**Background**

Film crews and hobby pilots in ski areas want a 7-inch FPV quadcopter: a four-rotor aircraft, flown by its live picture, that carries an action camera. They walk to the place of flight, and often land in snow. We expect to sell 200 a year. We are a small maker of model aircraft and camera gear with our own machining and printing. Local suppliers do casting, moulding, sheet metal, routing, heat treatment, coating and circuit boards.

**Goals**

- Carry an action camera of 62.2 x 44.8 x 24.6 mm, 120 g with its filter, adjustable from level to 35° up. The flight camera, 20 mm wide, adjusts from 15° to 30° up.
- Show no propeller in either picture within a 95° horizontal field.
- Film without visible shake.
- Lift at least six times its own weight, and hover for 8 minutes.
- Go into the padded compartment of our customers' usual ski rucksack, 280 x 240 x 150 mm inside, with the propellers off and no motor lead disconnected.
- Let a workshop change an arm or a motor bearing without replacing the motor.

**Constraints**

- At most 1,000 g with battery and action camera.
- Six-cell battery, 22.2 V.
- Trade interfaces: motors on four M3 screws on a 19 mm circle, propellers on M5 shafts, flight boards on a 30.5 mm square with M3.
- Control at 868 MHz in any attitude, video at 5.8 GHz, and satellite position.
- Use from -10 to 35 °C, in melting snow.
- Parts cost of the airframe, without motors and electronics: 45 euros at most. Owners break propellers often, so a spare set of four may cost them 10 euros at most.

---

**What the loads come to**

I plan for 900 g, which weighs 8.8 N. I size the structure for 20 N from each rotor. All four together then accelerate the craft at 80 / 8.8 = 9.1 g, and the action camera in its holder, about 138 g, pulls on its mount with 12 N. The largest bending load is 20 N at the end of the longest arm.

**Keeping the propellers out of the picture**

A square layout is the simplest. With 178 mm propellers it needs about 192 mm between motors, so the front ones stand 96 mm ahead of centre and 96 mm out. The action camera's lens would then lie over a propeller disc.

I spread the front motors and set them back, to (60, ±125), and sweep the rear ones to (-130, ±100), with x towards the nose. From the level action camera, the nearest disc begins 54° off the axis. The discs on one side are 192 mm apart at their centres, which leaves 14 mm between blade tips.

The price is balance. The mass centre lies 25 mm ahead of the rotors' centre, so the front pair carries 63% in a hover.

**Getting 298 mm into a 280 mm bag**

With fixed arms, the craft is 298 mm wide over its motor guards and 247 mm long. Moving the motors in until that just fits 280 x 240 mm would leave 6 mm between blade tips and bring the discs to 49° off the lens axis, hardly outside the 95° field. Removable arms would need their motor leads unplugged. So the arms fold aft, the fronts by 70° and the rears by 26°.

Each arm turns on an M3 pivot bolt between two plates. Friction alone is a weak lock: 500 N of clamping on two faces at 5 mm radius, with a coefficient of 0.2, holds 1.0 N m, and 10 N at a rear motor makes 1.2 N m. A second M3 bolt, 13 mm from the pivot, therefore passes through the arm's tail and holds it by form. Its clearances allow under 1° of play each way (0.2 / 13).

The stop in both directions is the head of a standoff's screw. The tail meets it when the arm is open, and a short spur meets it when folded. Folded without propellers, the craft measures 269 x 227 x 128 mm.

**Plates and arms: price against stiffness**

Two full-length plates under the boards would carry dead weight. The lower plate runs from the arm roots to the nose, the deck from the roots to the tail, and they overlap only from the rear arm roots to the front ones. A top plate, 20 mm above the deck, carries battery and camera.

Plates and arms are routed. At 200 a year this needs no tooling, and each arm outline serves both sides when turned over. Carbon laminate is the stiff choice, but for plates and arms alike its sheet price would take much of the 45 euros. Phenolic laminate costs far less, routs easily and doesn't short the boards. I take phenolic for the plates: lower plate 2.5 mm, deck and top plate 2 mm. The arms, 6 mm thick and 15 mm wide, are carbon, routed along the sheet's fibres.

Stiffness decides this. Phenolic arms would be strong enough: just outside the rear arm's root, 20 N x 113 mm / 90 mm³ = 25 MPa, against 100 MPa or so for the sheet. But at 7 GPa, the rear motor would rise 20 x 121³ / (3 x 7,000 x 270) = 6.2 mm at full thrust. Carbon, stronger still and with about 50 GPa along its fibres, keeps this to 0.9 mm.

**A motor that comes apart**

A complete bought motor would save work, but would leave bearing sizes and shaft retention to its supplier. I buy the wound stator, magnets, bearings, screws and washers, and machine the rest. Base and bell are aluminium 7075, the flux ring mild steel, and the shaft hardened stainless steel 420.

The winding gives 1,500 rpm/V, or 0.0064 N m per ampere. In bursts, 42 A gives 0.27 N m, at an expected 17,700 rpm: 500 W. With 60% propeller efficiency, a 178 mm disc turns that into about 17.5 N. The steady rating is 0.13 N m.

Two sealed 684 bearings carry the shaft. Thrust pulls it upward, so an M2 end screw, a washer and a shim bear on the lower inner ring, all in metal. Thrust adds at most 20 N / 2.07 mm² = 10 MPa to the screw's tightening stress. The shim is picked at assembly for 0.05 to 0.1 mm of end play. With the screw out, the rotor draws out by hand.

**Propellers as wear parts**

Printed or milled blades would miss the price of a spare set. I mould three-bladed propellers in polycarbonate, one mould for each direction of rotation. The hub drafts both ways from half its height, and the bore is reamed to 5.03 mm.

**Two cameras held by friction**

The action camera sits in a printed cradle. It slides in from the left until its lens housing meets a hood, and a latch springs in behind it. Foam pads take up the play. The cradle's fin turns between two cheeks on an M3 cross screw, from 0° to 40°. At 9.1 g the camera needs 12 N x 20 mm = 0.24 N m to hold it. With a coefficient of 0.3 on two faces at 6 mm radius, that takes about 70 N of screw pull.

The flight camera hangs between two routed side plates, whose arc slots allow 10° to 35°; the lens touches the top plate's edge just before the upper end, at about 34.5°. The camera weighs 8 g: even at the lens's end, 0.7 N x 15.5 mm takes only 5 N of pull from each of its two slot screws at a coefficient of 0.2, so friction on its M2 screws is ample.

The action camera's mount, the aerial mounts and the motor guards are printed in PETG. Moulds for 200 a year wouldn't fit the price.

**Boards, leads and aerials**

The speed controller lies under the flight controller on silicone dampers, with short paths to battery and motors. Both must be varnished against melting snow. Three 18 AWG leads run along each arm under tape, with a slack arch over the pivot, so the arm folds without unplugging. The battery leads are tied to a standoff, so a pull on the plug doesn't reach the solder.

One control aerial stands upright and one lies across the nose, so that each covers the other's blind direction. The video aerial leans aft at the tail, above the satellite receiver.

**Order of assembly and service**

Motors and deck are built up separately. Arms go between lower plate and deck, followed by motors, boards, flight camera and tail fittings. The top plate closes the body, then come bracket, cradle, battery and propellers. An arm comes out after its lead tapes, its motor and its two bolts.

**Check against the brief**

- Action camera 0 to 40°, flight camera 10 to 34°: met; 0 to 35° and 15 to 30° are asked.
- Propellers out of a 95° field: met, clear to 108° with the action camera level, its worst position, and to about 110° from the flight camera.
- Film without shake: I expect to miss this. The rear arm's stiffness of 23 N/mm with about 70 g at its end gives 91 Hz at most. Phenolic, with 3.2 N/mm, would give 34 Hz, low enough to disturb flight control as well. But carbon alone won't do: the rear rotors, lifting 1.63 N each in a hover, turn at 90 Hz (17,700 / 60 x √(1.63 / 17.5)) and can set their arms ringing. The front arms, at 122 Hz with rotors at 118 Hz, are no better off. The craft shouldn't fly for customers until its arms ring well clear of these speeds and its action camera rides on soft rubber dampers. Both have still to be worked out. Thicker arms shift every level above them. The camera's mass centre lies 30 mm or more above the top plate, on screws only 26 mm apart lengthwise, so soft dampers would let it rock: their softness, their spacing and the camera's room to move have to be found together. Filming has then to be tested for shake. The model has neither thicker arms nor rubber dampers for the action camera.
- Six times its weight: 6.3 by estimate, to be tested. The front pair carries 63%, so balanced lift ends at 2 x 17.5 / 0.63 = 56 N. That is six times the weight of about 940 g, so thicker arms and rubber dampers may add only 40 g.
- Hover for 8 minutes: 80% of 1.1 Ah at about 5.4 A gives 9.8 minutes, to be tested. Eight minutes take 0.72 Ah; if the pack can't give that at -10 °C, it must be larger. The small battery limits range.
- Bag space: met, 269 x 227 x 128 mm in 280 x 240 x 150 mm. The four lock bolts must first come out with a key.
- Arm and bearing change: met. Pressing bearings needs bench tools.
- Mass: met by estimate, 900 g of 1,000 g before those additions.
- 22.2 V and the trade interfaces: met (six cells, 19 mm, M5, 30.5 mm).
- Control, video and satellite reception, -10 to 35 °C and snow: to be tested.
- Airframe and propeller prices: not costed. Phenolic plates, arms that serve both sides, printing and moulded blades serve them. The carbon arms raise the airframe's price, which has to be worked out against the 45 euros, as has a propeller set, with its share of two moulds, against the 10.

Other weak spots: four motors can draw up to 168 A, but the plug is good for 60 A steadily, so full throttle is for seconds, and the flight controller has to limit it. The speed controller has no heat sink and needs the air of flight; it has to be tried at 35 °C, and given one if it runs hot. The motor circuit has no fuse; the radio's switch disarms the motors and the plug isolates the craft. Carbon conducts, so a chafed motor lead can short on its arm: the leads need sleeves there, which the model lacks. The upright aerial's lower end, within 4 mm of the front right arm, may lose range and has to be led clear of it.

design.py (build123d, millimetres) builds the pieces and their assembly, and ends with product, the parts list, where each made piece names the folder of its shop programs. Its other words: bodies: what moves as one, the first standing still; joins: how the copies of a body hold; joints: a tree, each at 0 in the pose drawn; stops: copies that meet at the end of a range; cables: drawn only; order: each copy with the way it comes from, and how far; show: about six seconds of the product at work; yearly: how many are made in a year; spec: the ratings, loads, sizes and flows of such a product; drives: what moves each axis; tools: tool points with their payload; balances: it walks, flies, swims or balances. Part 1 of 3:

FILE: design.py
"""7-inch long-range FPV quadcopter with folding arms. x to the nose, y to the left, z up; the origin lies on the floor under the board stack."""

from functools import cache
from math import asin, atan2, cos, degrees, hypot, radians, sin, tan

from build123d import *


# ---- Levels
FOOT_D, FOOT_H = 12, 7
LOWER_T, ARM_T, DECK_T, TOP_T, PAD_T = 2.5, 6, 2, 2, 3
BAY_H = 20
Z_ARM = FOOT_H
Z_LOWER = Z_ARM - LOWER_T
Z_DECK = Z_ARM + ARM_T
Z_BAY = Z_DECK + DECK_T
Z_TOP = Z_BAY + BAY_H
Z_ROOF = Z_TOP + TOP_T

# ---- Screws
M2_HOLE, M3_HOLE, M3_PRINTED = 2.2, 3.2, 3.4
CLINCH_HOLE, CLINCH_KNURL_D, CLINCH_D, CLINCH_H, CLINCH_SHANK = 4.1, 4.2, 6.3, 1.5, 0.9
M2_SINK_D = 4.5  # ISO 10642 M2
M3_NUT_POCKET, M3_HEAD_POCKET, M3_LOCK_NUT_H, WAVE_T = 5.8, 6, 4, 0.5
M3_HEAD_D, M3_WASHER_D = 5.5, 7  # ISO 4762, DIN 137

# ---- Frame, in plan (left side; the right one is its mirror)
FRONT_MOTOR, REAR_MOTOR = (60, 125), (-130, 100)
PIVOT_X, PIVOT_Y, PIVOT_BOLT_L = 31, 30, 16  # the arms' folding pivots
MID_X, MID_Y = 26, 18  # middle standoffs; the heads of their screws, under the deck, are the arms' stops
NOSE_POST, TAIL_POST = (79, 16), (-78, 14)
SADDLE_SCREW, BRACKET_SCREW = (89, 16), (53, 6)
STACK_PITCH = 30.5  # the 30.5 mm flight stack pattern, M3
VIDEO_X, VIDEO_PITCH = -57, 20  # the 20 mm pattern, M2
POST_D, POST_THREAD, POST_CORE, POST_CHAMFER = 5, 7, 2.5, 0.3
NOSE_POST_H = Z_TOP - Z_ARM
# Plate outlines and windows: corners (x, y, radius)
ROOT_LOBES = [(35, 38, 6), (24, 37, 8), (10, 23, 14), (-10, 23, 14), (-24, 37, 8), (-35, 38, 6)]
LOWER_OUTLINE = [(93.5, 20.5, 4), (74, 20.5, 20), (54, 21, 16), (46, 28, 10), *ROOT_LOBES, (-40, 30, 5), (-37, 10, 6)]
DECK_OUTLINE = [(38, 8, 4), (46, 16, 5), (46, 27, 6), *ROOT_LOBES, (-40, 30, 5), (-43, 18, 8), (-70, 17, 20), (-84, 19.5, 4)]
TOP_OUTLINE = [(75, 8, 3), (84, 9, 2), (84, 20.5, 4), (70, 20, 10), (40, 18, 10), (31, 22.5, 5), (21, 22.5, 5), (12, 18, 10), (-18.5, 18, 2),
               (-22, 22.5, 3), (-30, 22.5, 4), (-38, 18, 8), (-68, 18, 10), (-83, 18.5, 4), (-83, 7, 2), (-77, 6, 3)]
LOWER_WINDOWS = [(0, 18, 18, 4), (-25, 10, 16, 3), (25, 10, 16, 3), (67, 14, 12, 3)]  # x, length, width, radius
DECK_WINDOWS = [(0, 18, 18, 4), (VIDEO_X, 12, 12, 3), (-33, 8, 14, 3)]
SHELF_W, SHELF_ROOT, SHELF_END = 12, 27, 36  # the deck's shelf for the capacitor, on the left
TOP_WINDOWS = [(-55, 22, 14, 4), (-26, 22, 14, 4), (3, 22, 14, 4), (65, 11, 10, 3)]
ACCESS_D = 4  # key holes under the stack screws and stop screws
PAD_X0, PAD_X1, PAD_W, PAD_R = -72, 34, 29, 4

# ---- Arms
ARM_W, ARM_HEAD_R, ARM_NECK_R = 15, 13.5, 18
ROOT_R, ROOT_CORNER, TAIL_W, SPUR_W = 10, 2, 11, 5  # the root: a disc, a tail with the lock bolt's hole, and a spur
BOLT_HOLE, SHAFT_CLEAR_D = 3.1, 7
FRONT_FOLD, REAR_FOLD = 70, 26  # all arms fold aft, as far as leaves each blade clear of the other hubs
LOCK_R, LOCK_BOLT_L = hypot(PIVOT_X - MID_X, PIVOT_Y - MID_Y), 14
TAIL_ANGLE, SPUR_ANGLE = [degrees(asin((M3_HEAD_D + width) / 2 / LOCK_R)) for width in (TAIL_W, SPUR_W)]  # from the stop screw, with the flank against its head
MOTOR_PCD = 19  # four M3 on a 19 mm circle
FRONT_HEAD_TURN, REAR_HEAD_TURN = 0, 18
FRONT_FOOT_AT, REAR_FOOT_AT, FRONT_TAPE_AT, REAR_TAPE_AT = 61, 66, 29, 32
MOTOR_TAPE_W, FRONT_MOTOR_TAPE, REAR_MOTOR_TAPE = 12, 19, 30  # holds the leads flat where they leave the bell; from the motor's axis
TAPE_W, TAPE_T, LEAD_D, LEAD_PITCH = 25, 0.3, 2.2, 2.4
LEAD_ARCH_AT, LEAD_ARCH_Z, LEAD_CROWN_Z, LEAD_BEND = 18, 20, 23.5, 12.5  # the leads' slack arch over the pivot, and their turn to the pads
GUARD_FLOOR, GUARD_PLAY = 1, 0.15
LIMITER_D, LIMITER_HOLE, LIMITER_FLANGE = 5, 5.3, 0.5  # steel shoulder washers carry the motor screws' force through the guard's floor
GUARD_OUTLINE = [(17, 4, 1), (20.5, 5.5, 1), (21, 13, 1.5), (18, 16.5, 1.5), (3, 16, 6), (-3, 14.5, 0)]

# ---- Motor 2507, 12 teeth and 14 poles; heights from the arm's top face
BELL_D = 31.4
BASE_D, BASE_T, SCALLOP_R, SCALLOP_AT = 25, 3, 5, 13
SEAT_D, TUBE_D, LAND_D, LEAD_IN = 14, 11.96, 7.8, 0.3
BEARING_BORE, BEARING_D, BEARING_W, INNER_RING_D, OUTER_RING_BORE = 4, 9, 4, 5.6, 5.8  # 684
BEARING_SEAT, JOURNAL_D = BEARING_D - 0.01, BEARING_BORE - 0.005  # N7 and g5: the rotor draws out by hand
LOW_BEARING_Z, HIGH_BEARING_Z = 0.5, 8.5
SEAT_RELIEF_W, JOURNAL_RELIEF_W, RELIEF_DEPTH = 0.9, 0.5, 0.1  # undercuts, so that the rings' corners clear the shoulders
TUBE_TOP = HIGH_BEARING_Z + BEARING_W
STATOR_D, STATOR_BORE, STATOR_Z, STATOR_H, TEETH = 25, 12, 5, 7, 12
YOKE_R, SHOE_R, TOOTH_W, SLOT_MOUTH, COIL_W, COIL_END = 7.4, 11.7, 2, 1.4, 3.7, 1
SPLICE_R0, SPLICE_R1, SPLICE_W = 9.7, 12.4, 7
POLES, MAGNET_ARC, AIR_GAP, GLUE = 14, 21, 0.25, 0.02
COMB_H, COMB_PLAY = 1.5, 0.15  # the bell's teeth between the magnets, and degrees of play on each side
RING_BORE, RING_Z0, RING_Z1, RING_EDGE = 29.5, 4.2, 13.5, 0.2
SPIGOT_D, SPIGOT_BORE = RING_BORE - 2 * GLUE, 27.4
END_RING_Z = 3.2
RIM_TOP, RIM_EDGE, SPOKE_TOP, BOSS_D, BOSS_TOP = 15.4, 0.4, 16.7, 11, 17.5
BELL_UNDER = 13.7
WINDOWS, WINDOW_R0, WINDOW_R1, SPOKE_W, WINDOW_CORNER = 6, 6.6, 13.3, 2, 1.4
SHAFT_D, SHAFT_PRESS, COLLAR_D, SHAFT_TOP, THREAD_Z = 5, 0.03, 6, 30.8, 23  # M5 propeller shaft
END_THREAD, END_CORE, END_CORE_DEPTH = 5.5, 1.6, 7.5
END_WASHER_D, END_WASHER_T = 5, 0.5  # screwed tight on the shaft's end; it and the shim carry the thrust to the lower 684's inner ring, and lie within that ring's face
SHIM_BORE, SHIM_T, END_PLAY = 4.1, 0.5, 0.05  # the shim is chosen at assembly, in steps of 0.05, for 0.05 to 0.1 of end play
SHAFT_END = LOW_BEARING_Z - END_PLAY - SHIM_T

# ---- Propeller 7 x 4 x 3; rows: radius, leading and trailing edge (y), their heights, greatest thickness
PROP_HUB_D, PROP_HUB_H, PROP_BORE, PROP_DRAFT, BLADES = 12.8, 7.5, 5.03, 1, 3  # 5 mm propeller bore, reamed
BLADE_ROWS = [(3.5, 4.2, -4.2, 4.8, 2.8, 4.6), (10, 4.4, -4.6, 6.3, 2.3, 3.4), (18, 6.6, -7.0, 7.6, 1.4, 2.6), (28, 9.0, -8.2, 8.6, 1.4, 2.1),
              (40, 9.0, -8.4, 8.3, 1.8, 1.9), (52, 7.6, -8.0, 7.4, 2.3, 1.8), (65, 6.0, -7.0, 6.3, 2.7, 1.6), (78, 4.0, -6.0, 5.2, 3.0, 1.5),
              (88.8, 2.4, -4.4, 4.5, 3.2, 1.4)]
BLADE_EDGE, BLADE_CAMBER = 0.5, 0.04  # the edges end in the least land that the mould's parting keeps
FOIL = [(0, 0), (0.04, 0.6), (0.13, 0.9), (0.35, 1), (0.7, 0.9), (0.9, 0.6), (1, 0)]  # share of the chord, share of the thickness; full aft, so that the melt reaches the edge
FLANGE_NUT_D, FLANGE_NUT_H = 11.8, 5.4

# ---- Boards
BOARD_T, DAMPER_HOLE, DAMPER_D, DAMPER_SHORT, DAMPER_LONG = 1.6, 4, 6, 1.3, 3.3  # the dampers' long ends meet between the boards
DAMPER_H = DAMPER_SHORT + BOARD_T + DAMPER_LONG
ESC_L, ESC_W, FC_W, BOARD_R = 43, 44, 37, 3
Z_STACK = Z_BAY + CLINCH_H
Z_STACK_TOP = Z_STACK + 2 * DAMPER_H
Z_ESC = Z_STACK + DAMPER_SHORT
Z_FC = Z_STACK + DAMPER_H + DAMPER_LONG
PHASE_X, PHASE_Y = 19.6, (10.25, 6.15, 2.05)  # motor pads
BATTERY_PAD_X, BATTERY_PAD_Y, CAP_LEAD_X, CAP_LEAD_Y, CAP_LEAD_D, CAP_HOLE = 8.3, 18.5, 2.5, 20.2, 0.6, 0.8
CAP_D, CAP_L, CAP_Y, CAP_TIE_Y = 10, 16, 24, 31.5
CAP_Z = Z_BAY + CAP_D / 2 - Z_ESC - BOARD_T
# JST SH sockets: ways, place of the mouth, way that it faces, on top of the board or under it
SOCKET_H, SOCKET_L, SOCKET_W = 2.9, 4.25, 10
SH_PLUG_W, SH_PLUG_H, SH_PLUG_OUT, SH_TONGUE, SH_GRIP = 9, 2.8, 2, (3, 8.4, 2), 0.04  # SHR-08V-S; its tongue's length, width and height, and what the socket's contacts give
ESC_SOCKET = (8, (0, -21.5), -90, True)
FC_SOCKETS = {"esc": (8, (6, -18), -90, False), "video": (6, (-18, 5), 180, True), "gps": (4, (-18, -4.5), 180, True),
              "radio": (4, (18, -4), 0, True), "buzzer": (2, (18, 5), 0, True)}  # only the 12 V socket has six ways

# ---- Video unit, receivers, buzzer
VIDEO_W, VIDEO_H, VIDEO_LIFT = 29, 13, 1.5
RADIO_X, RADIO_L, RADIO_W, RADIO_H = 31, 13, 22, 4
BUZZER_X, BUZZER_D, BUZZER_H = 47, 12, 9.5
GPS_W, GPS_H = 20, 8

# ---- Flight camera
FPV_X, FPV_Z, FPV_TILT = 67, 21, 15
FPV_RANGE = (10, 35)
FPV_W, FPV_H, FPV_BACK, FPV_FRONT, LENS_D, LENS_END, FPV_CLAMP_R = 20, 19, 9, 5, 14, 15.5, 5.5  # 20 mm micro camera, M2 side screws
SIDE_T, TAB_X, TAB_L, TAB_PLAY, RELIEF_D = 2, 62, 10, 0.1, 1.8
SLOT_RELIEF_D, SIDE_NIP = 2, 0.04  # each shoulder stands proud of the standoffs, so that their screws clamp the side plates
SIDE_Z0, SIDE_Z1 = Z_ARM - SIDE_NIP, Z_TOP + SIDE_NIP
SIDE_OUTLINE = [(76, SIDE_Z0, 0), (76, 18, 4), (71.5, 27, 6), (75, SIDE_Z1, 0), (51, SIDE_Z1, 0), (57.5, 27, 4), (55, 15, 6), (51, SIDE_Z0, 0)]

# ---- Action camera; its cradle is drawn level, about the tilt axis
TILT_X, TILT_Z, TILT = 50, 63.3, 23
TILT_RANGE = (0, 40)
ACTION_W, ACTION_H, ACTION_L, ACTION_R = 62.2, 44.8, 24.6, 4  # Hero 5 to 7 body
ACTION_X, ACTION_Z = 7.4, -18.2
ACTION_EDGE, SEAM_W, DOOR_Z, DOOR_X = 2, 0.4, 7.5, 20  # the battery door's seam
CRADLE_WALL, CRADLE_PLAY, CRADLE_MOUTH, CRADLE_END = 2, 0.15, -23, 35.2
LATCH_Y, LATCH_SLIT, LATCH_ROOT, LATCH_TIP, BARB_H, BARB_REACH, BARB_PLAY = 25.5, 2, -14, 20.5, 6, 2.6, 0.1
FOAM_L, FOAM_W, FOAM_T, FOAM_RECESS = 20, 12, 1.5, 0.7  # squeezed by a third
FILTER_W, FILTER_Y, FILTER_Z, FILTER_OUT, HOOD_OUT = 27, 14, 11.5, 7.3, 4.8
PLINTH_OUT, BARREL_D, BARREL_OUT, LUG_D, LUG_W, LUG_AT, LUG_T, LUG_PLAY = 2, 20, 5.8, 23, 6, 3.2, 1.5, 0.1  # the lens housing and its bayonet
CHIN = (-21, -1, -19.5, -10, 3)  # y from, y to, z from, z to, standing out
HEEL_W, HEEL = 5.5, [(6, -4, 0), (2.6, -19, 3), (6, -23, 3), (20, -20, 0), (12, -10, 0)]  # two heels straddle the bracket
FIN_W, FIN_STOP, FIN_TAIL, FIN_FOOT = 24, 18.3, 10, -14  # between the cheeks
CHEEK_T, BRACKET_T, BRACKET_X0, BRACKET_X1, BRACKET_W, BRIDGE_L = 5, 2.8, 37.5, 84, 41, 11
CRADLE_BACK = ACTION_X - CRADLE_PLAY - CRADLE_WALL
CHEEK_OUTLINE = [(38, 0, 0), (72, 0, 0), (72, 2.8, 0), (69, 5.2, 0), (TILT_X + CRADLE_BACK, 5.2, 0), (TILT_X + CRADLE_BACK, 31.5, 5), (46.5, 31.5, 4), (37.5, 12.5, 0), (35.8, 8.8, 0)]
CHEEK_POCKET = 2

# ---- Tail
SLEEVE_D, SLEEVE_BORE, SLEEVE_H = 8.4, 5.4, BAY_H / 2
JAW_SLIT, JAW_GRIP = 1, 0.06
MAST_X, MAST_Z, MAST_LEAN = -89, 30.3, 31
EAR_W, EAR_HEAD_Y, EAR_NUT_Y = 24, -9, 6
EAR_OUTLINE = [(-78, 0, 0), (-78, SLEEVE_H, 0), (-83.5, SLEEVE_H, 0), (-83.5, 11.6, 0), (-88, 11.6, 1), (-94, 7.5, 2), (-94, 0, 1)]
HOLDER_T, HOLDER_FOOT, HOLDER_TIP, HOLDER_L, STEM_SEAT = 7, 8.8, 6.4, 36.5, 13
STEM_D, ANTENNA_L, ANTENNA_HEAD_D, ANTENNA_HEAD_H = 4, 111, 18.6, 12
TRAY_X, TRAY_SLOPE, TRAY_L, TRAY_W, TRAY_T, TRAY_FLOOR, GPS_AT, GPS_PLAY = -85, 15, 32, 26, 6.5, 2, 19.5, 0.3

# ---- Control antennas
WHIP_D, WHIP_CAP_D, WHIP_CAP_L = 2.2, 3.4, 12
DIPOLE_AT, DIPOLE_LEAN, DIPOLE_L = (-16, -27, 22.5), 27.2, 92
LOWER_WHIP = [(-9, -28.5, 11.5), (-2, -32, 6), (10, -44, 2.8), (30, -70, 1.8)]
CLIP_T, CLIP_Z0, CLIP_Z1, CLIP_BARB, CLIP_SQUEEZE = 6.5, 23, Z_TOP, 0.3, 0.1
FEED_T, FEED_W, FEED_L = 3, 6, 10  # the dipole's flat feed block, which a slot in the holder keeps from turning
PEG_AT, PEG_D, PEG_H = 5.5, 2.9, 1.8  # the holder's peg in the top plate
LEG_W, LEG_T, LEG_TURN, LEG_PLAY = 2, 1.6, -20, 0.3  # the holder's leg behind the standoff ends over the deck, so that the peg can't leave its hole
CLIP_PRESS = 0.03
CLIP_OUTLINE = [(-4.5, -0.5, 1), (3.5, 1, 0), (8.5, 1, 3), (8.5, 8, 3), (7, 10, 0), (6.8, 21, 20), (4.8, 32, 1.5), (-3.6, 32, 1.5), (-6, 22, 20), (-5.8, 10, 20)]
NOSE_WHIP_X, NOSE_WHIP_L, NOSE_WHIP_RISE = 84, 75, 5
SADDLE_X0, SADDLE_X1, SADDLE_W, SADDLE_H = 81.8, 93.5, 41, 4.6

# ---- Battery
PACK_X, PACK_L, PACK_W, PACK_H, PACK_R = -30, 72, 36, 34, 2.5
Z_PACK = Z_ROOF + PAD_T
STRAP_W, STRAP_T, STRAP_X, STRAP_CROWN = 20, 1.4, (-7, -54), 5.8
BUCKLE_WIRE, BUCKLE_H, BUCKLE_Z = 1.6, 12, 28.5
STITCH_PITCH, STITCH_Z0, STITCH_Z1, TACK_Z = 6.5, -3, 7.5, 12.5
PLUG_AT, PLUG_L, PLUG_W, PLUG_H, PLUG_PINS = (-53, 28.5, 52), 16, 8, 15.6, 7.2  # XT60
TIE_W, TIE_T, TIE_Z, TIE_LEAD_R, TIED_LEADS = 2.5, 1, 31, 3.5, [(-18.5, 24.5), (-16, 28)]  # the battery leads are tied to a standoff

UP = (Align.CENTER, Align.CENTER, Align.MIN)
DOWN = (Align.CENTER, Align.CENTER, Align.MAX)
LEFT_UP = (Align.CENTER, Align.MIN, Align.MIN)


def polar(r, angle):
    return r * cos(radians(angle)), r * sin(radians(angle))


def pair(x, y):
    """A place on the right side and its mirror on the left."""
    return [(x, -y), (x, y)]


def square(pitch, x=0):
    return [*pair(x + pitch / 2, pitch / 2), *pair(x - pitch / 2, pitch / 2)]


def mirrored(half):
    """The whole outline from its left half."""
    return [*half, *[(x, -y, r) for x, y, r in reversed(half)]]


def rounded(corners):
    """A polygon from corners (x, y, radius)."""
    with BuildSketch() as shape:
        Polygon(*[c[:2] for c in corners], align=None)
        for x, y, r in corners:
            if r:
                fillet(shape.vertices().sort_by_distance((x, y, 0))[0], r)
    return shape.sketch


def half_section(points):
    """The section of a turned piece from (radius, height) points."""
    with BuildSketch(Plane.XZ) as shape:
        Polygon(*points, align=None)
    return shape.sketch


def across(sketch, y):
    """A side view (x, z), set up at y."""
    return Plane.XZ.offset(-y) * sketch


PIVOTS = [*pair(PIVOT_X, PIVOT_Y), *pair(-PIVOT_X, PIVOT_Y)]
MID_POSTS = [*pair(MID_X, MID_Y), *pair(-MID_X, MID_Y)]
TAB_SLOTS = pair(TAB_X, (FPV_W + SIDE_T) / 2)


class Arm:
    """The lie of one arm. side is -1 on the right, end 1 at the front; spin is 1 for anticlockwise from above."""

    def __init__(self, name, end, side, blade):
        front = end > 0
        x, y = FRONT_MOTOR if front else REAR_MOTOR
        self.name, self.end, self.side, self.blade, self.spin = name, end, side, blade, -end * side
        self.pivot, self.centre = (end * PIVOT_X, side * PIVOT_Y), (x, side * y)
        self.length = hypot(x - end * PIVOT_X, y - PIVOT_Y)
        self.heading = degrees(atan2(side * (y - PIVOT_Y), x - end * PIVOT_X))
        self.fold = FRONT_FOLD if front else REAR_FOLD
        stop = degrees(atan2(side * (MID_Y - PIVOT_Y), end * (MID_X - PIVOT_X))) - self.heading
        self.tail, self.spur = stop + side * TAIL_ANGLE, stop - side * (self.fold + SPUR_ANGLE)
        self.lock = tuple(p + d for p, d in zip(self.pivot, polar(LOCK_R, self.heading + self.tail)))
        self.turn = -side * (FRONT_HEAD_TURN if front else REAR_HEAD_TURN)
        self.foot_at, self.tape_at = (FRONT_FOOT_AT, FRONT_TAPE_AT) if front else (REAR_FOOT_AT, REAR_TAPE_AT)
        self.motor_tape_at = self.length - MOTOR_TAPE_W - (FRONT_MOTOR_TAPE if front else REAR_MOTOR_TAPE)
        self.top = Pos(*self.pivot, Z_DECK) * Rot(0, 0, self.heading)
        self.plate = self.top * (Pos(0, 0, -ARM_T) if side < 0 else Rot(180, 0, 0))
        self.motor = self.top * Pos(self.length, 0, 0) * Rot(0, 0, self.turn)


ARMS = [Arm("front right", 1, -1, -18), Arm("front left", 1, 1, 65), Arm("rear right", -1, -1, 14), Arm("rear left", -1, 1, -22)]
LOCKS = [a.lock for a in ARMS]
MOTOR_HOLES = [polar(MOTOR_PCD / 2, 45 + 90 * k) for k in range(4)]


# ---- Phenolic plates, carbon arms

def plate_sketch(corners, windows, slots=()):
    length, width = TAB_L + TAB_PLAY, SIDE_T + TAB_PLAY
    with BuildSketch() as shape:
        add(rounded(corners))
        for x, window_l, window_w, radius in windows:
            with Locations((x, 0)):
                RectangleRounded(window_l, window_w, radius, mode=Mode.SUBTRACT)
        for place in slots:
            with Locations(place):
                Rectangle(length, width, mode=Mode.SUBTRACT)
                with GridLocations(length - SLOT_RELIEF_D, width, 2, 2):  # reliefs, so that the slot's ends are flat
                    Circle(SLOT_RELIEF_D / 2, mode=Mode.SUBTRACT)
    return shape.sketch


def make_lower_plate():
    with BuildPart() as plate:
        extrude(plate_sketch(mirrored(LOWER_OUTLINE), LOWER_WINDOWS, TAB_SLOTS), LOWER_T)
        with Locations(*PIVOTS, *LOCKS, *pair(*NOSE_POST), *pair(*SADDLE_SCREW)):
            Hole(M3_HOLE / 2)
        with Locations(*square(STACK_PITCH), *MID_POSTS):
            Hole(ACCESS_D / 2)
    return plate.part


def make_deck():
    """Its underside is z = 0; the video unit's screws are sunk into that side."""
    corners = mirrored(DECK_OUTLINE)
    waist = corners.index(ROOT_LOBES[2])
    shelf = [(SHELF_W + 2, SHELF_ROOT, 4), (SHELF_W / 2, SHELF_ROOT, 2), (SHELF_W / 2, SHELF_END, 2)]
    corners[waist:waist + 2] = shelf + [(-x, y, r) for x, y, r in reversed(shelf)]
    with BuildPart() as plate:
        extrude(plate_sketch(corners, DECK_WINDOWS), DECK_T)
        with Locations(*LOCKS, *square(STACK_PITCH)):
            Hole(CLINCH_HOLE / 2)
        with Locations(*PIVOTS, *MID_POSTS, *pair(*TAIL_POST)):
            Hole(M3_HOLE / 2)
        with Locations(*[Pos(x, y) * Rot(180, 0, 0) for x, y in square(VIDEO_PITCH, VIDEO_X)]):
            CounterSinkHole(M2_HOLE / 2, M2_SINK_D / 2, counter_sink_angle=90)
    return plate.part


def make_top_plate():
    with BuildPart() as plate:
        extrude(plate_sketch(mirrored(TOP_OUTLINE), TOP_WINDOWS, TAB_SLOTS), TOP_T)
        with Locations(*MID_POSTS, *pair(*NOSE_POST), *pair(*TAIL_POST), (-MID_X, PEG_AT - MID_Y)):
            Hole(M3_HOLE / 2)
        with Locations(*pair(*BRACKET_SCREW)):
            Hole(CLINCH_HOLE / 2)
    return plate.part


def arm_plate(arm):
    """A right arm from its pivot along x; turned over, it is the left one. Open, the tail lies against the stop screw and its hole takes the lock bolt; folded, the spur does."""
    with BuildPart() as plate:
        with BuildSketch() as shape:
            Circle(ROOT_R)
            for angle, width in ((arm.tail, TAIL_W), (arm.spur, SPUR_W)):
                with Locations(polar(LOCK_R / 2, angle)):
                    SlotCenterToCenter(LOCK_R, width, rotation=angle)
            Rectangle(arm.length, ARM_W, align=(Align.MIN, Align.CENTER))
            with Locations((arm.length, 0)):
                Circle(ARM_HEAD_R)
            fillet([v for v in shape.vertices() if v.X > arm.length / 2 and abs(abs(v.Y) - ARM_W / 2) < 0.01], ARM_NECK_R)
            fillet([v for v in shape.vertices() if abs(hypot(v.X, v.Y) - ROOT_R) < 0.01], ROOT_CORNER)
        extrude(amount=ARM_T)
        with Locations((0, 0), polar(LOCK_R, arm.tail)):
            Hole(BOLT_HOLE / 2)
        with Locations(Pos(arm.length, 0) * Rot(0, 0, arm.turn)):
            Hole(SHAFT_CLEAR_D / 2)
            with Locations(*MOTOR_HOLES):
                Hole(M3_HOLE / 2)
    return plate.part


def make_front_arm():
    return arm_plate(ARMS[0])


def make_rear_arm():
    return arm_plate(ARMS[2])


def make_camera_plate():
    """Drawn flat about the flight camera's pivot; the ends of the arc slot limit the tilt."""
    tab_height = Z_TOP - Z_ARM + 2 * TOP_T
    with BuildPart() as plate:
        with BuildSketch():
            with Locations((-FPV_X, -FPV_Z)):
                add(rounded(SIDE_OUTLINE))
            with Locations((TAB_X - FPV_X, (Z_TOP + Z_ARM) / 2 - FPV_Z)):
                Rectangle(TAB_L, tab_height)
                with GridLocations(TAB_L + RELIEF_D, SIDE_Z1 - SIDE_Z0, 2, 2):  # reliefs at the tabs' roots
                    Circle(RELIEF_D / 2, mode=Mode.SUBTRACT)
            angles = FPV_RANGE[0], sum(FPV_RANGE) / 2, FPV_RANGE[1]
            SlotArc(Edge.make_three_point_arc(*[polar(FPV_CLAMP_R, 180 + a) for a in angles]), M2_HOLE - 0.1, mode=Mode.SUBTRACT)
        extrude(amount=SIDE_T)
        Hole(M2_HOLE / 2)
    return plate.part


def standoff(height):
    with BuildPart() as post:
        Cylinder(POST_D / 2, height, align=UP)
        chamfer(post.edges().filter_by(GeomType.CIRCLE), POST_CHAMFER)
        Hole(POST_CORE / 2)
        with Locations((0, 0, 0), (0, 0, height - POST_THREAD)):
            Cylinder(1.5, POST_THREAD, align=UP, mode=Mode.SUBTRACT)
    return post.part


def make_middle_standoff():
    """The tail standoffs are the same."""
    return standoff(BAY_H)


def make_nose_standoff():
    return standoff(NOSE_POST_H)


def make_battery_pad():
    with BuildPart() as pad:
        with BuildSketch():
            with Locations(((PAD_X0 + PAD_X1) / 2, 0)):
                RectangleRounded(PAD_X1 - PAD_X0, PAD_W, PAD_R)
            for x, length, width, radius in TOP_WINDOWS[:3]:
                with Locations((x, 0)):
                    RectangleRounded(length, width, radius, mode=Mode.SUBTRACT)
        extrude(amount=PAD_T)
    return pad.part


# ---- Motor; every piece has the motor's origin, on the arm's top face

BASE_BORE = [(BEARING_SEAT / 2 + LEAD_IN, TUBE_TOP), (BEARING_SEAT / 2, TUBE_TOP - LEAD_IN), (BEARING_SEAT / 2, HIGH_BEARING_Z), (LAND_D / 2, HIGH_BEARING_Z),
             (LAND_D / 2, LOW_BEARING_Z + BEARING_W), (BEARING_SEAT / 2, LOW_BEARING_Z + BEARING_W), (BEARING_SEAT / 2, LEAD_IN), (BEARING_SEAT / 2 + LEAD_IN, 0)]
BASE_OUTSIDE = [(BASE_D / 2, 0), (BASE_D / 2, BASE_T - LEAD_IN), (BASE_D / 2 - LEAD_IN, BASE_T), (SEAT_D / 2, BASE_T), (SEAT_D / 2, STATOR_Z), (TUBE_D / 2, STATOR_Z),
                (TUBE_D / 2, TUBE_TOP - LEAD_IN), (TUBE_D / 2 - LEAD_IN, TUBE_TOP)]


def make_motor_base():
    with BuildPart() as base:
        revolve(half_section(BASE_OUTSIDE + BASE_BORE), Axis.Z)
        with Locations((0, 0, HIGH_BEARING_Z), (0, 0, LOW_BEARING_Z + BEARING_W - SEAT_RELIEF_W)):
            Cylinder(BEARING_D / 2 + RELIEF_DEPTH, SEAT_RELIEF_W, align=UP, mode=Mode.SUBTRACT)
        with PolarLocations(SCALLOP_AT, 4):
            Cylinder(SCALLOP_R, BASE_T, align=UP, mode=Mode.SUBTRACT)
        with Locations(*MOTOR_HOLES):
            Hole(1.5)
    return base.part


MAGNET_TOP = STATOR_Z + STATOR_H
COMB_Z = MAGNET_TOP - COMB_H
BELL_OUTSIDE = [(BOSS_D / 2, BOSS_TOP), (BOSS_D / 2, SPOKE_TOP), (BELL_D / 2 - RIM_EDGE, RIM_TOP), (BELL_D / 2, RIM_TOP - RIM_EDGE), (BELL_D / 2, RING_Z1),
                (SPIGOT_D / 2, RING_Z1), (SPIGOT_D / 2, COMB_Z + LEAD_IN), (SPIGOT_D / 2 - LEAD_IN, COMB_Z)]
BELL_INSIDE = [(SPIGOT_BORE / 2, COMB_Z), (SPIGOT_BORE / 2, BELL_UNDER), (SHAFT_D / 2 + LEAD_IN, BELL_UNDER), (SHAFT_D / 2, BELL_UNDER + LEAD_IN), (SHAFT_D / 2, BOSS_TOP)]


def bell_window():
    """One window between two spokes, about x."""
    half = 180 / WINDOWS
    apex = SPOKE_W / 2 / sin(radians(half))
    with BuildSketch() as window:
        Polygon((apex, 0), *[(apex + x, y) for x, y in (polar(BELL_D, -half), polar(BELL_D, half))], align=None)
        Circle(WINDOW_R1, mode=Mode.INTERSECT)
        Circle(WINDOW_R0, mode=Mode.SUBTRACT)
        fillet(window.vertices(), WINDOW_CORNER)
    return window.sketch


def make_bell():
    """Its spigot ends in a comb, whose gaps set the magnets' pitch."""
    with BuildPart() as bell:
        revolve(half_section(BELL_OUTSIDE + BELL_INSIDE), Axis.Z)
        with BuildSketch():
            with PolarLocations(0, WINDOWS):
                add(bell_window())
        extrude(amount=BOSS_TOP, mode=Mode.SUBTRACT)
        with BuildSketch():
            with PolarLocations(0, POLES):
                Polygon(*[polar(r, a) for r, a in ((WINDOW_R0, -COMB_PLAY), (BELL_D, -COMB_PLAY), (BELL_D, MAGNET_ARC + COMB_PLAY), (WINDOW_R0, MAGNET_ARC + COMB_PLAY))], align=None)
        extrude(amount=MAGNET_TOP, mode=Mode.SUBTRACT)
    return bell.part


def make_flux_ring():
    with BuildPart() as ring:
        with BuildSketch(Plane.XY.offset(RING_Z0)):
            Circle(BELL_D / 2)
            Circle(RING_BORE / 2, mode=Mode.SUBTRACT)
        extrude(amount=RING_Z1 - RING_Z0)
        chamfer(ring.edges().filter_by(GeomType.CIRCLE), RING_EDGE)
    return ring.part


END_RING_OUTSIDE = [(SPIGOT_D / 2 - LEAD_IN, STATOR_Z), (SPIGOT_D / 2, STATOR_Z - LEAD_IN), (SPIGOT_D / 2, RING_Z0), (BELL_D / 2, RING_Z0),
                    (BELL_D / 2, END_RING_Z + LEAD_IN), (BELL_D / 2 - LEAD_IN, END_RING_Z)]


def make_end_ring():
    with BuildPart() as ring:
        revolve(half_section(END_RING_OUTSIDE + [(SPIGOT_BORE / 2, END_RING_Z), (SPIGOT_BORE / 2, STATOR_Z)]), Axis.Z)
    return ring.part


SHAFT_OUTSIDE = [(JOURNAL_D / 2 - LEAD_IN, SHAFT_END), (JOURNAL_D / 2, SHAFT_END + LEAD_IN), (JOURNAL_D / 2, TUBE_TOP), (INNER_RING_D / 2 - 0.1, TUBE_TOP),
                 (COLLAR_D / 2, TUBE_TOP + LEAD_IN), (COLLAR_D / 2, BELL_UNDER), ((SHAFT_D + SHAFT_PRESS) / 2, BELL_UNDER), ((SHAFT_D + SHAFT_PRESS) / 2, BOSS_TOP - LEAD_IN),
                 (SHAFT_D / 2, BOSS_TOP), (SHAFT_D / 2, SHAFT_TOP - 0.6), (SHAFT_D / 2 - 0.6, SHAFT_TOP)]


def make_motor_shaft():
    """The collar takes the propeller nut's pull from under the bell, and stands on the upper bearing's inner ring."""
    with BuildPart() as shaft:
        revolve(half_section([(0, SHAFT_END), *SHAFT_OUTSIDE, (0, SHAFT_TOP)]), Axis.Z)
        with BuildSketch(Plane.XY.offset(TUBE_TOP)):
            Circle(COLLAR_D / 2)
            Circle(BEARING_BORE / 2 - RELIEF_DEPTH, mode=Mode.SUBTRACT)
        extrude(amount=-JOURNAL_RELIEF_W, mode=Mode.SUBTRACT)
        with Locations((0, 0, SHAFT_END)):
            Cylinder(1, END_THREAD, align=UP, mode=Mode.SUBTRACT)
            Cylinder(END_CORE / 2, END_CORE_DEPTH, align=UP, mode=Mode.SUBTRACT)
    return shaft.part


def make_stator_core():
    with BuildPart() as core:
        with BuildSketch(Plane.XY.offset(STATOR_Z)):
            Circle(STATOR_D / 2)
            Circle(SHOE_R, mode=Mode.SUBTRACT)
            with PolarLocations(SHOE_R, TEETH, 180 / TEETH):
                Rectangle(4, SLOT_MOUTH, mode=Mode.SUBTRACT)
            with PolarLocations((YOKE_R + SHOE_R) / 2, TEETH):
                Rectangle(SHOE_R - YOKE_R + 0.6, TOOTH_W)
            Circle(YOKE_R)
            Circle(STATOR_BORE / 2, mode=Mode.SUBTRACT)
        extrude(amount=STATOR_H)
    return core.part


def make_winding():
    """Twelve coils, the ring of wire that links them, and the sleeve in which the three leads are spliced on."""
    coil_r0, coil_r1 = YOKE_R + 0.1, SHOE_R - 0.3
    with BuildPart() as coil:
        with BuildSketch(Plane.YZ.offset(coil_r0)):
            with Locations((0, STATOR_Z + STATOR_H / 2)):
                RectangleRounded(COIL_W, STATOR_H + 2 * COIL_END, 0.8)
                Rectangle(TOOTH_W, STATOR_H, mode=Mode.SUBTRACT)
        extrude(amount=coil_r1 - coil_r0)
    with BuildPart() as winding:
        with PolarLocations(0, TEETH):
            add(coil.part)
        with BuildSketch(Plane.XY.offset(STATOR_Z - 0.8)):
            Circle(coil_r0 + 1.2)
            Circle(coil_r0 + 0.5, mode=Mode.SUBTRACT)
        extrude(amount=0.6)
        with Locations((-(SPLICE_R0 + SPLICE_R1) / 2, 0, 0)):
            Box(SPLICE_R1 - SPLICE_R0, SPLICE_W, STATOR_Z - COIL_END + 0.2, align=UP)
    return winding.part


def make_magnet():
    inner, outer = STATOR_D / 2 + AIR_GAP, RING_BORE / 2 - GLUE
    with BuildPart() as magnet:
        revolve(half_section([(inner, STATOR_Z), (outer, STATOR_Z), (outer, MAGNET_TOP), (inner, MAGNET_TOP)]), Axis.Z, MAGNET_ARC)
    return magnet.part


def make_ring(outside, bore, height):
    with BuildPart() as ring:
        Cylinder(outside / 2, height, align=UP)
        Hole(bore / 2)
    return ring.part


def make_shoulder_washer():
    """z = 0 against the arm."""
    with BuildPart() as washer:
        Cylinder(LIMITER_D / 2, GUARD_FLOOR, align=DOWN)
        with Locations((0, 0, -GUARD_FLOOR)):
            Cylinder(M3_WASHER_D / 2, LIMITER_FLANGE, align=DOWN)
        Hole(M3_HOLE / 2)
    return washer.part


# ---- Propellers

def foil_line(row, hand, face):
    """Points along a blade section from the leading edge: face 1 the back, -1 the pressure side, 0 the camber line."""
    r, y_lead, y_trail, z_lead, z_trail, thick = row
    camber = BLADE_CAMBER * (y_lead - y_trail)
    return [(r, hand * (y_lead + (y_trail - y_lead) * s), z_lead + (z_trail - z_lead) * s + camber * 4 * s * (1 - s) + face * (BLADE_EDGE + (thick - BLADE_EDGE) * full) / 2)
            for s, full in FOIL]


def foil_edge(points):
    return Edge.make_spline([Vector(p) for p in points], parameters=[s for s, _ in FOIL])


def foil(row, hand):
    back, face = foil_line(row, hand, 1), foil_line(row, hand, -1)[::-1]
    return Face(Wire([foil_edge(back), Edge.make_line(back[-1], face[0]), foil_edge(face[::-1]), Edge.make_line(face[-1], back[0])]))


@cache
def propeller(hand):
    """hand 1 turns anticlockwise seen from above. The hub has its draft both ways from half its height."""
    middle, lean = PROP_HUB_H / 2, PROP_HUB_H / 2 * tan(radians(PROP_DRAFT))
    with BuildPart() as blade:
        loft([foil(row, hand) for row in BLADE_ROWS])
    with BuildPart() as prop:
        revolve(half_section([(PROP_BORE / 2, 0), (PROP_HUB_D / 2 - lean, 0), (PROP_HUB_D / 2, middle), (PROP_HUB_D / 2 - lean, PROP_HUB_H),
                              (PROP_BORE / 2, PROP_HUB_H)]), Axis.Z)
        with PolarLocations(0, BLADES):
            add(blade.part)
    return prop.part


def make_propeller_ccw():
    return propeller(1)


def make_propeller_cw():
    return propeller(-1)


# ---- Printed pieces

def make_tip_guard():
    """A forked bumper round the arm's head, on a floor that the shoulder washers hold. z = 0 is the arm's underside."""
    with BuildPart() as guard:
        with BuildSketch(Plane.XY.offset(-GUARD_FLOOR)):
            add(rounded(mirrored(GUARD_OUTLINE)))
            Circle(ARM_HEAD_R)
        extrude(amount=GUARD_FLOOR + ARM_T)
        Cylinder(ARM_HEAD_R + GUARD_PLAY, ARM_T, align=UP, mode=Mode.SUBTRACT)
        Hole(SHAFT_CLEAR_D / 2)
        with Locations(*MOTOR_HOLES):
            Hole(LIMITER_HOLE / 2)
    return guard.part


def action_body(grow):
    """The action camera's side view, grown all round."""
    with BuildSketch() as side:
        with Locations((ACTION_X + ACTION_L / 2, ACTION_Z + ACTION_H / 2)):
            RectangleRounded(ACTION_L + 2 * grow, ACTION_H + 2 * grow, ACTION_R + grow)
    return side.sketch


# The floors of the two foam pads' recesses, in the cradle's back and bottom
FOAM_SEATS = [Plane((ACTION_X - 2 * CRADLE_PLAY - FOAM_RECESS, 0, ACTION_Z + ACTION_H / 2), (0, 1, 0), (1, 0, 0)),
              Plane((ACTION_X + ACTION_L / 2, 0, ACTION_Z - 2 * CRADLE_PLAY - FOAM_RECESS), (0, 1, 0), (0, 0, 1))]


def make_camera_cradle():
    """The camera slides in from the left until its lens housing meets the hood, and a latch in the back wall springs in behind it.
    Two foam pads press it against the front and the roof."""
    grow = CRADLE_PLAY + CRADLE_WALL
    far, front, top, back = CRADLE_END, ACTION_X + ACTION_L, ACTION_Z + ACTION_H, ACTION_X - 2 * CRADLE_PLAY
    hood_y, hood_h, barb_y = FILTER_Y - FILTER_W / 2 - grow - 1, FILTER_W + 2 * grow + 2, ACTION_W / 2 + BARB_PLAY
    lean = radians(TILT_RANGE[1])
    tail = [(-FIN_STOP * sin(lean) - s * cos(lean), -FIN_STOP * cos(lean) + s * sin(lean), r) for s, r in ((FIN_TAIL, 1.5), (0, 0))]
    chin_y0, chin_y1, chin_z0, chin_z1, chin_out = CHIN
    with BuildPart() as cradle:
        extrude(across(action_body(grow), far), far - CRADLE_MOUTH)
        extrude(across(rounded([(ACTION_X, top - 4, 0), (CRADLE_BACK, top - 4, 0), (-2.5, 4.5, 6), *tail, (ACTION_X, FIN_FOOT, 0)]), FIN_W / 2), FIN_W)
        for y in (CRADLE_MOUTH + HEEL_W, -CRADLE_MOUTH):
            extrude(across(rounded(HEEL), y), HEEL_W)
        with BuildSketch(Plane.YZ.offset(front)):
            add(rounded([(hood_y, FILTER_Z - hood_h / 2, 4), (far, FILTER_Z - hood_h / 2, 0), (far, FILTER_Z + hood_h / 2, 0), (hood_y, FILTER_Z + hood_h / 2, 4)]))
        extrude(amount=HOOD_OUT)
        with BuildSketch(Plane.YZ.offset(front)):
            with Locations(((chin_y0 + chin_y1) / 2, (chin_z0 + chin_z1) / 2)):
                RectangleRounded(chin_y1 - chin_y0, chin_z1 - chin_z0, 1.5)
        extrude(amount=grow + chin_out)
        extrude(across(rounded([(x, z, ACTION_R) for x, z in ((back, ACTION_Z - 2 * CRADLE_PLAY), (front, ACTION_Z - 2 * CRADLE_PLAY), (front, top), (back, top))]), far),
                far - CRADLE_MOUTH, mode=Mode.SUBTRACT)
        with BuildSketch(Plane.YZ.offset(front - ACTION_R)):
            with Locations((FILTER_Y + FILTER_W / 2, FILTER_Z)):  # the lens channel, open to the left
                RectangleRounded(2 * FILTER_W, FILTER_W + 2 * CRADLE_PLAY, 3)
            with Locations((-12, FILTER_Z)):  # status display
                RectangleRounded(13, 16, 3)
        extrude(amount=ACTION_R + HOOD_OUT, mode=Mode.SUBTRACT)
        with BuildSketch(Plane.YZ.offset(back)):
            add(rounded([(LATCH_Y - LATCH_SLIT, LATCH_ROOT, 0.9), (LATCH_Y, LATCH_ROOT, 0.9), (LATCH_Y, LATCH_TIP, 0), (far, LATCH_TIP, 0),
                         (far, LATCH_TIP + LATCH_SLIT, 0), (LATCH_Y - LATCH_SLIT, LATCH_TIP + LATCH_SLIT, 0)]))
        extrude(amount=-CRADLE_WALL, mode=Mode.SUBTRACT)
        with BuildSketch(Plane.XY.offset(LATCH_TIP)):
            Polygon((back, barb_y), (ACTION_X + BARB_REACH, barb_y), (ACTION_X + BARB_REACH, barb_y + 0.5), (back, far), align=None)
        extrude(amount=-BARB_H)
        with BuildSketch(*FOAM_SEATS):
            Rectangle(FOAM_L + 0.4, FOAM_W + 0.4)
        extrude(amount=FOAM_T, mode=Mode.SUBTRACT)
        with Locations((ACTION_X + ACTION_L / 2, -14, top)):  # shutter button
            Cylinder(5.5, 2 * grow, align=UP, mode=Mode.SUBTRACT)
        Cylinder(M3_PRINTED / 2, FIN_W, rotation=(90, 0, 0), mode=Mode.SUBTRACT)
    return cradle.part

def make_cradle_bracket():
    """z = 0 on the top plate. Level, the cradle lies against the cheeks; fully up, its fin lands on the bridge."""
    axis, outer = TILT_Z - Z_ROOF, FIN_W / 2 + CHEEK_T
    with BuildPart() as bracket:
        extrude(rounded(mirrored([(75, 8, 3), (BRACKET_X1, 9, 2), (BRACKET_X1, BRACKET_W / 2, 4), (74, BRACKET_W / 2, 2), (70, outer, 2), (BRACKET_X0, outer, 0)])), BRACKET_T)
        for y in (outer, -FIN_W / 2):
            extrude(across(rounded(CHEEK_OUTLINE), y), CHEEK_T)
        with Locations((BRACKET_X0 + BRIDGE_L / 2, 0, 0)):
            Box(BRIDGE_L, FIN_W, axis - FIN_STOP, align=UP)
        with Locations(*pair(*NOSE_POST), *pair(*BRACKET_SCREW)):
            Cylinder(M3_PRINTED / 2, BRACKET_T, align=UP, mode=Mode.SUBTRACT)
        with BuildSketch(Plane.XZ):
            with Locations((TILT_X, axis)):
                Circle(M3_PRINTED / 2)
        extrude(amount=outer, both=True, mode=Mode.SUBTRACT)
        with BuildSketch(Plane.XZ.offset(outer)):
            with Locations((TILT_X, axis)):
                Circle(M3_HEAD_POCKET / 2)
        extrude(amount=-CHEEK_POCKET, mode=Mode.SUBTRACT)
        with BuildSketch(Plane.XZ.offset(-outer)):
            with Locations((TILT_X, axis)):
                RegularPolygon(M3_NUT_POCKET / 2, 6, major_radius=False)
        extrude(amount=CHEEK_POCKET, mode=Mode.SUBTRACT)
    return bracket.part


def make_tail_mount():
    """Slides onto the tail standoffs; its two ears clamp the antenna holder. z = 0 is its underside."""
    axis = MAST_Z - Z_BAY - SLEEVE_H
    with BuildPart() as mount:
        with Locations(*pair(*TAIL_POST)):
            Cylinder(SLEEVE_D / 2, SLEEVE_H, align=UP)
        with Locations((TAIL_POST[0], 0, 0)):
            Box(4, 2 * TAIL_POST[1], 3, align=UP)
        for y in (EAR_W / 2, -HOLDER_T / 2):
            extrude(across(rounded(EAR_OUTLINE), y), (EAR_W - HOLDER_T) / 2)
        with Locations(*pair(*TAIL_POST)):
            Hole(SLEEVE_BORE / 2)
        with BuildSketch(Plane.XZ):
            with Locations((MAST_X, axis)):
                Circle(M3_PRINTED / 2)
        extrude(amount=EAR_W / 2, both=True, mode=Mode.SUBTRACT)
        with BuildSketch(Plane.XZ.offset(-EAR_HEAD_Y)):
            with Locations((MAST_X, axis)):
                Circle(M3_HEAD_POCKET / 2)
        extrude(amount=EAR_W / 2, mode=Mode.SUBTRACT)
        with BuildSketch(Plane.XZ.offset(-EAR_NUT_Y)):
            with Locations((MAST_X, axis)):
                RegularPolygon(M3_NUT_POCKET / 2, 6, major_radius=False)
        extrude(amount=-EAR_W / 2, mode=Mode.SUBTRACT)
    return mount.part


def make_antenna_holder():
    """Along z from its clamp screw; the coaxial cable leaves by the slot under the stem's seat."""
    foot, tip = HOLDER_FOOT / 2, HOLDER_TIP / 2
    with BuildPart() as holder:
        extrude(across(rounded([(foot, -foot, 4), (foot, 8, 30), (tip, HOLDER_L, 0), (-tip, HOLDER_L, 0), (-foot, 8, 30), (-foot, -foot, 4)]), HOLDER_T / 2), HOLDER_T)
        chamfer([e for face in holder.faces().filter_by(Axis.Y) for e in face.edges() if e.center().Z < HOLDER_L - 0.1], 1.2)
        with Locations((0, 0, STEM_SEAT)):
            Cylinder((STEM_D - JAW_GRIP) / 2, HOLDER_L, align=UP, mode=Mode.SUBTRACT)
            Box(JAW_SLIT, HOLDER_T, HOLDER_L, align=LEFT_UP, mode=Mode.SUBTRACT)
        extrude(across(rounded([(-1.2, STEM_SEAT + 0.5, 0), (-1.2, 7, 3), (foot + 1, 1.5, 0), (foot + 1, 9, 0), (1.2, STEM_SEAT + 0.5, 0)]), 1.1), 2.2, mode=Mode.SUBTRACT)
        Cylinder(M3_PRINTED / 2, HOLDER_T, rotation=(90, 0, 0), mode=Mode.SUBTRACT)
    return holder.part


TRAY = Pos(TRAY_X, 0, 0) * Rot(0, -TRAY_SLOPE, 0)


def make_gps_tray():
    """Slides onto the tail standoffs and slopes down behind the deck. z = 0 on the deck."""
    post_x, post_y = TAIL_POST
    with BuildPart() as tray:
        with BuildSketch():
            with Locations((post_x, 0)):
                RectangleRounded(SLEEVE_D, 2 * post_y + SLEEVE_D, 2)
        extrude(amount=SLEEVE_H)
        with BuildSketch(Plane(TRAY)):
            with Locations((-TRAY_L / 2, 0)):
                RectangleRounded(TRAY_L, TRAY_W, 1.5)
        extrude(amount=TRAY_T)
        extrude(across(rounded([(post_x, 0, 0), (post_x, SLEEVE_H, 0), (TRAY_X - 2, SLEEVE_H, 0), (TRAY_X - 8, TRAY_T, 0), (TRAY_X - 8, 0, 0)]), TRAY_W / 2), TRAY_W)
        with BuildSketch(Plane(TRAY).offset(TRAY_FLOOR)):
            with Locations((-GPS_AT, 0)):
                Rectangle(GPS_W + 2 * GPS_PLAY, GPS_W + 2 * GPS_PLAY)
        extrude(amount=2 * GPS_H, mode=Mode.SUBTRACT)
        with Locations((post_x - 6, 0, 0)):  # way for the receiver's cable
            Box(24, 6, 7, mode=Mode.SUBTRACT)
        with Locations(*pair(*TAIL_POST)):
            Hole(SLEEVE_BORE / 2)
    return tray.part


DIPOLE = Pos(*DIPOLE_AT) * Rot(0, -DIPOLE_LEAN, 0)
DIPOLE_POST = Pos(-MID_X, -MID_Y, CLIP_Z0)


def make_dipole_holder():
    """A ring that is pressed onto the right rear middle standoff and pegged to the top plate, a leg down to the deck, and a grooved blade that the upper whip is pushed into."""
    blade = Plane(DIPOLE_POST.inverse() * DIPOLE)
    with BuildPart() as holder:
        with BuildSketch(Plane(blade.origin, blade.x_dir, -blade.y_dir)):
            add(rounded(CLIP_OUTLINE))
        extrude(amount=CLIP_T / 2, both=True)
        chamfer(holder.faces().sort_by(Axis.Y)[0].edges(), 0.8)
        with BuildSketch():
            Circle(SLEEVE_D / 2 - 0.2)
        extrude(amount=CLIP_Z1 - CLIP_Z0)
        with BuildSketch(Plane.XY.offset(2)):
            with Locations((1, 0)):
                Rectangle(5, blade.origin.Y * -1 - 2, align=(Align.CENTER, Align.MAX))
        extrude(amount=CLIP_Z1 - CLIP_Z0 - 2)
        with BuildSketch(Plane.XY.offset(CLIP_Z1 - CLIP_Z0)):
            SlotCenterPoint((0, PEG_AT / 2), (0, PEG_AT), PEG_D + 1.5)
        extrude(amount=-3)
        with Locations((0, PEG_AT, CLIP_Z1 - CLIP_Z0)):
            Cylinder(PEG_D / 2, PEG_H, align=UP)
        chamfer(holder.faces().filter_by(Axis.Z).sort_by(Axis.Z)[-1].edges(), LEAD_IN)
        with Locations(Rot(Z=LEG_TURN) * Pos(0, SLEEVE_BORE / 2, Z_BAY + LEG_PLAY - CLIP_Z0)):
            Box(LEG_W, LEG_T, BAY_H - LEG_PLAY, align=LEFT_UP)
        Cylinder((POST_D - CLIP_PRESS) / 2, CLIP_Z1 - CLIP_Z0, align=UP, mode=Mode.SUBTRACT)
        with BuildSketch(blade):
            Circle((WHIP_D - CLIP_SQUEEZE) / 2)
            Rectangle(WHIP_D - 2 * CLIP_BARB, CLIP_T, align=(Align.CENTER, Align.MAX))
        extrude(amount=40, both=True, mode=Mode.SUBTRACT)
        with Locations(blade):
            Box(FEED_T, CLIP_T, FEED_L, mode=Mode.SUBTRACT)
    return holder.part


def make_nose_saddle():
    """Clamps the level dipole to the lower plate's lip. z = 0 on the plate."""
    with BuildPart() as saddle:
        with BuildSketch():
            with Locations(((SADDLE_X0 + SADDLE_X1) / 2, 0)):
                RectangleRounded(SADDLE_X1 - SADDLE_X0, SADDLE_W, 2)
        extrude(amount=SADDLE_H)
        with Locations((NOSE_WHIP_X, 0, 0)):
            Box(WHIP_D, SADDLE_W, WHIP_D, align=UP, mode=Mode.SUBTRACT)
            Box(3 * WHIP_D, 9, WHIP_D + 1, align=UP, mode=Mode.SUBTRACT)
        with Locations(*pair(*SADDLE_SCREW)):
            Hole(M3_PRINTED / 2)
        with BuildSketch(Plane.XY.offset(SADDLE_H)):
            with Locations(*pair(*SADDLE_SCREW)):
                RegularPolygon(M3_NUT_POCKET / 2, 6, major_radius=False, rotation=30)
        extrude(amount=-2, mode=Mode.SUBTRACT)
    return saddle.part


# ---- Boards, bare

def board(length, width):
    with BuildPart() as pcb:
        with BuildSketch():
            RectangleRounded(length, width, BOARD_R)
        extrude(amount=BOARD_T)
        with Locations(*square(STACK_PITCH)):
            Hole(DAMPER_HOLE / 2)
    return pcb.part


def make_speed_controller():
    with BuildPart() as pcb:
        add(board(ESC_L, ESC_W))
        with Locations((CAP_LEAD_X, CAP_LEAD_Y), (-CAP_LEAD_X, CAP_LEAD_Y)):
            Hole(CAP_HOLE / 2)
    return pcb.part


def make_flight_controller():
    return board(FC_W, FC_W)


# ---- Bought units

def make_damper():
    with BuildPart() as damper:
        Cylinder(DAMPER_D / 2, DAMPER_H, align=UP)
        with BuildSketch(Plane.XY.offset(DAMPER_SHORT)):
            Circle(DAMPER_D)
            Circle(DAMPER_HOLE / 2, mode=Mode.SUBTRACT)
        extrude(amount=BOARD_T, mode=Mode.SUBTRACT)
        Hole(1.52)
    return damper.part


def make_capacitor():
    """Lies along y on the deck's shelf; z = 0 on the speed controller's top face."""
    with BuildPart() as capacitor:
        with BuildSketch(Plane.XZ.offset(-CAP_Y)):
            with Locations((0, CAP_Z)):
                Circle(CAP_D / 2)
        extrude(amount=-CAP_L)
        fillet(capacitor.edges().filter_by(GeomType.CIRCLE), 0.8)
        for x in (-CAP_LEAD_X, CAP_LEAD_X):
            with BuildLine() as lead:
                FilletPolyline((x, CAP_LEAD_Y, -BOARD_T - 0.5), (x, CAP_LEAD_Y, CAP_Z), (x, CAP_Y + 1, CAP_Z), radius=0.6)
            with BuildSketch(Plane(lead.line @ 0, z_dir=lead.line % 0)):
                Circle(CAP_LEAD_D / 2)
            sweep(path=lead.line)
    return capacitor.part


def make_capacitor_tie():
    """Round the capacitor and its shelf; z = 0 on the deck."""
    with BuildSketch(Plane.XZ) as bundle:
        Rectangle(SHELF_W, DECK_T, align=(Align.CENTER, Align.MAX))
        Trapezoid(SHELF_W, CAP_D / 2, 2 * degrees(atan2(CAP_D, SHELF_W)), align=(Align.CENTER, Align.MIN))
        with Locations((0, CAP_D / 2)):
            Circle(CAP_D / 2)
    with BuildPart() as tie:
        with BuildSketch(Plane.XZ):
            with Locations((0, -DECK_T - TIE_T)):
                RectangleRounded(SHELF_W + 2 * TIE_T, DECK_T + TIE_T + 1, TIE_T, align=(Align.CENTER, Align.MIN))
            Trapezoid(SHELF_W + 2 * TIE_T, CAP_D / 2 + TIE_T, 2 * degrees(atan2(CAP_D, SHELF_W)), align=(Align.CENTER, Align.MIN))
            with Locations((0, CAP_D / 2)):
                Circle(CAP_D / 2 + TIE_T)
            with Locations((CAP_D / 2 + 2, CAP_D / 2)):  # its lock
                Rectangle(3.5, 4.5)
            add(bundle.sketch_local, mode=Mode.SUBTRACT)
        extrude(amount=TIE_W / 2, both=True)
    return tie.part


def make_harness_socket():
    """JST SH, eight ways: z = 0 on its board, with the mouth at x = 0, facing +x."""
    length, width, height = SH_TONGUE
    with BuildPart() as socket:
        Box(SOCKET_L, SOCKET_W, SOCKET_H, align=(Align.MAX, Align.CENTER, Align.MIN))
        with Locations((0, 0, SOCKET_H / 2)):
            Box(length, width - SH_GRIP, height - SH_GRIP, align=(Align.MAX, Align.CENTER, Align.CENTER), mode=Mode.SUBTRACT)
    return socket.part


def make_harness_plug():
    with BuildPart() as plug:
        with Locations((0, 0, SOCKET_H / 2)):
            Box(*SH_TONGUE, align=(Align.MAX, Align.CENTER, Align.CENTER))
            Box(SH_PLUG_OUT, SH_PLUG_W, SH_PLUG_H, align=(Align.MIN, Align.CENTER, Align.CENTER))
    return plug.part


def make_foam_pad():
    with BuildPart() as pad:
        Box(FOAM_L, FOAM_W, FOAM_T, align=UP)
    return pad.part


def make_video_unit():
    """Two boards between three ribbed aluminium plates, with a boss at each corner."""
    with BuildPart() as unit:
        Box(VIDEO_W - 3, VIDEO_W - 3, VIDEO_H - 1, align=UP)
        for z, thick in ((0, 3), (4.5, 2.5), (10, 2)):
            with BuildSketch(Plane.XY.offset(z)):
                RectangleRounded(VIDEO_W, VIDEO_W, 2)
            extrude(amount=thick)
        with Locations(*square(VIDEO_W - 3.6)):
            Cylinder(1.9, VIDEO_H - 0.6, align=UP)
        with Locations(*square(VIDEO_PITCH)):
            Cylinder(2.5, VIDEO_H, align=UP)
        with GridLocations(0, 2.6, 1, 5):
            Box(VIDEO_W - 4, 1.2, VIDEO_H, align=UP)
        with Locations(*square(VIDEO_PITCH)):
            Hole(M2_HOLE / 2)
    return unit.part


def block(length, width, height, radius):
    with BuildPart() as unit:
        Box(length, width, height, align=UP)
        fillet(unit.edges(), radius)
    return unit.part


def make_radio_receiver():
    return block(RADIO_L, RADIO_W, RADIO_H, 1)


def make_gps_receiver():
    with BuildPart() as unit:
        Box(GPS_W, GPS_W, GPS_H / 2, align=UP)
        with BuildSketch():
            RectangleRounded(GPS_W - 2, GPS_W - 2, 1.5)
        extrude(amount=GPS_H)
        chamfer(unit.faces().sort_by(Axis.Z)[-1].edges(), 0.6)
    return unit.part


def make_buzzer():
    with BuildPart() as buzzer:
        Cylinder(BUZZER_D / 2, BUZZER_H, align=UP)
        with Locations((0, 0, BUZZER_H)):
            Hole(1, 2)
    return buzzer.part


def make_flight_camera():
    with BuildPart() as camera:
        with BuildSketch(Plane.YZ.offset(-FPV_BACK)):
            RectangleRounded(FPV_W, FPV_H, 2.5)
        extrude(amount=FPV_BACK + FPV_FRONT)
        for start, end, d in ((FPV_FRONT, LENS_END - 6, LENS_D - 2), (LENS_END - 6, LENS_END, LENS_D)):
            with BuildSketch(Plane.YZ.offset(start)):
                Circle(d / 2)
            extrude(amount=end - start)
        with BuildSketch(Plane.YZ.offset(LENS_END)):
            Circle(LENS_D / 2 - 1.5)
        extrude(amount=-0.8, mode=Mode.SUBTRACT)
        with Locations(*[Pos(x, side * FPV_W / 2, 0) * Rot(-90 * side, 0, 0) for x in (0, -FPV_CLAMP_R) for side in (-1, 1)]):
            Hole(1, 4)
    return camera.part


def lens_plane(out):
    """Square to the action camera's lens, so far ahead of its front face."""
    return Plane((ACTION_X + ACTION_L + out, FILTER_Y, FILTER_Z), (0, 1, 0), (1, 0, 0))
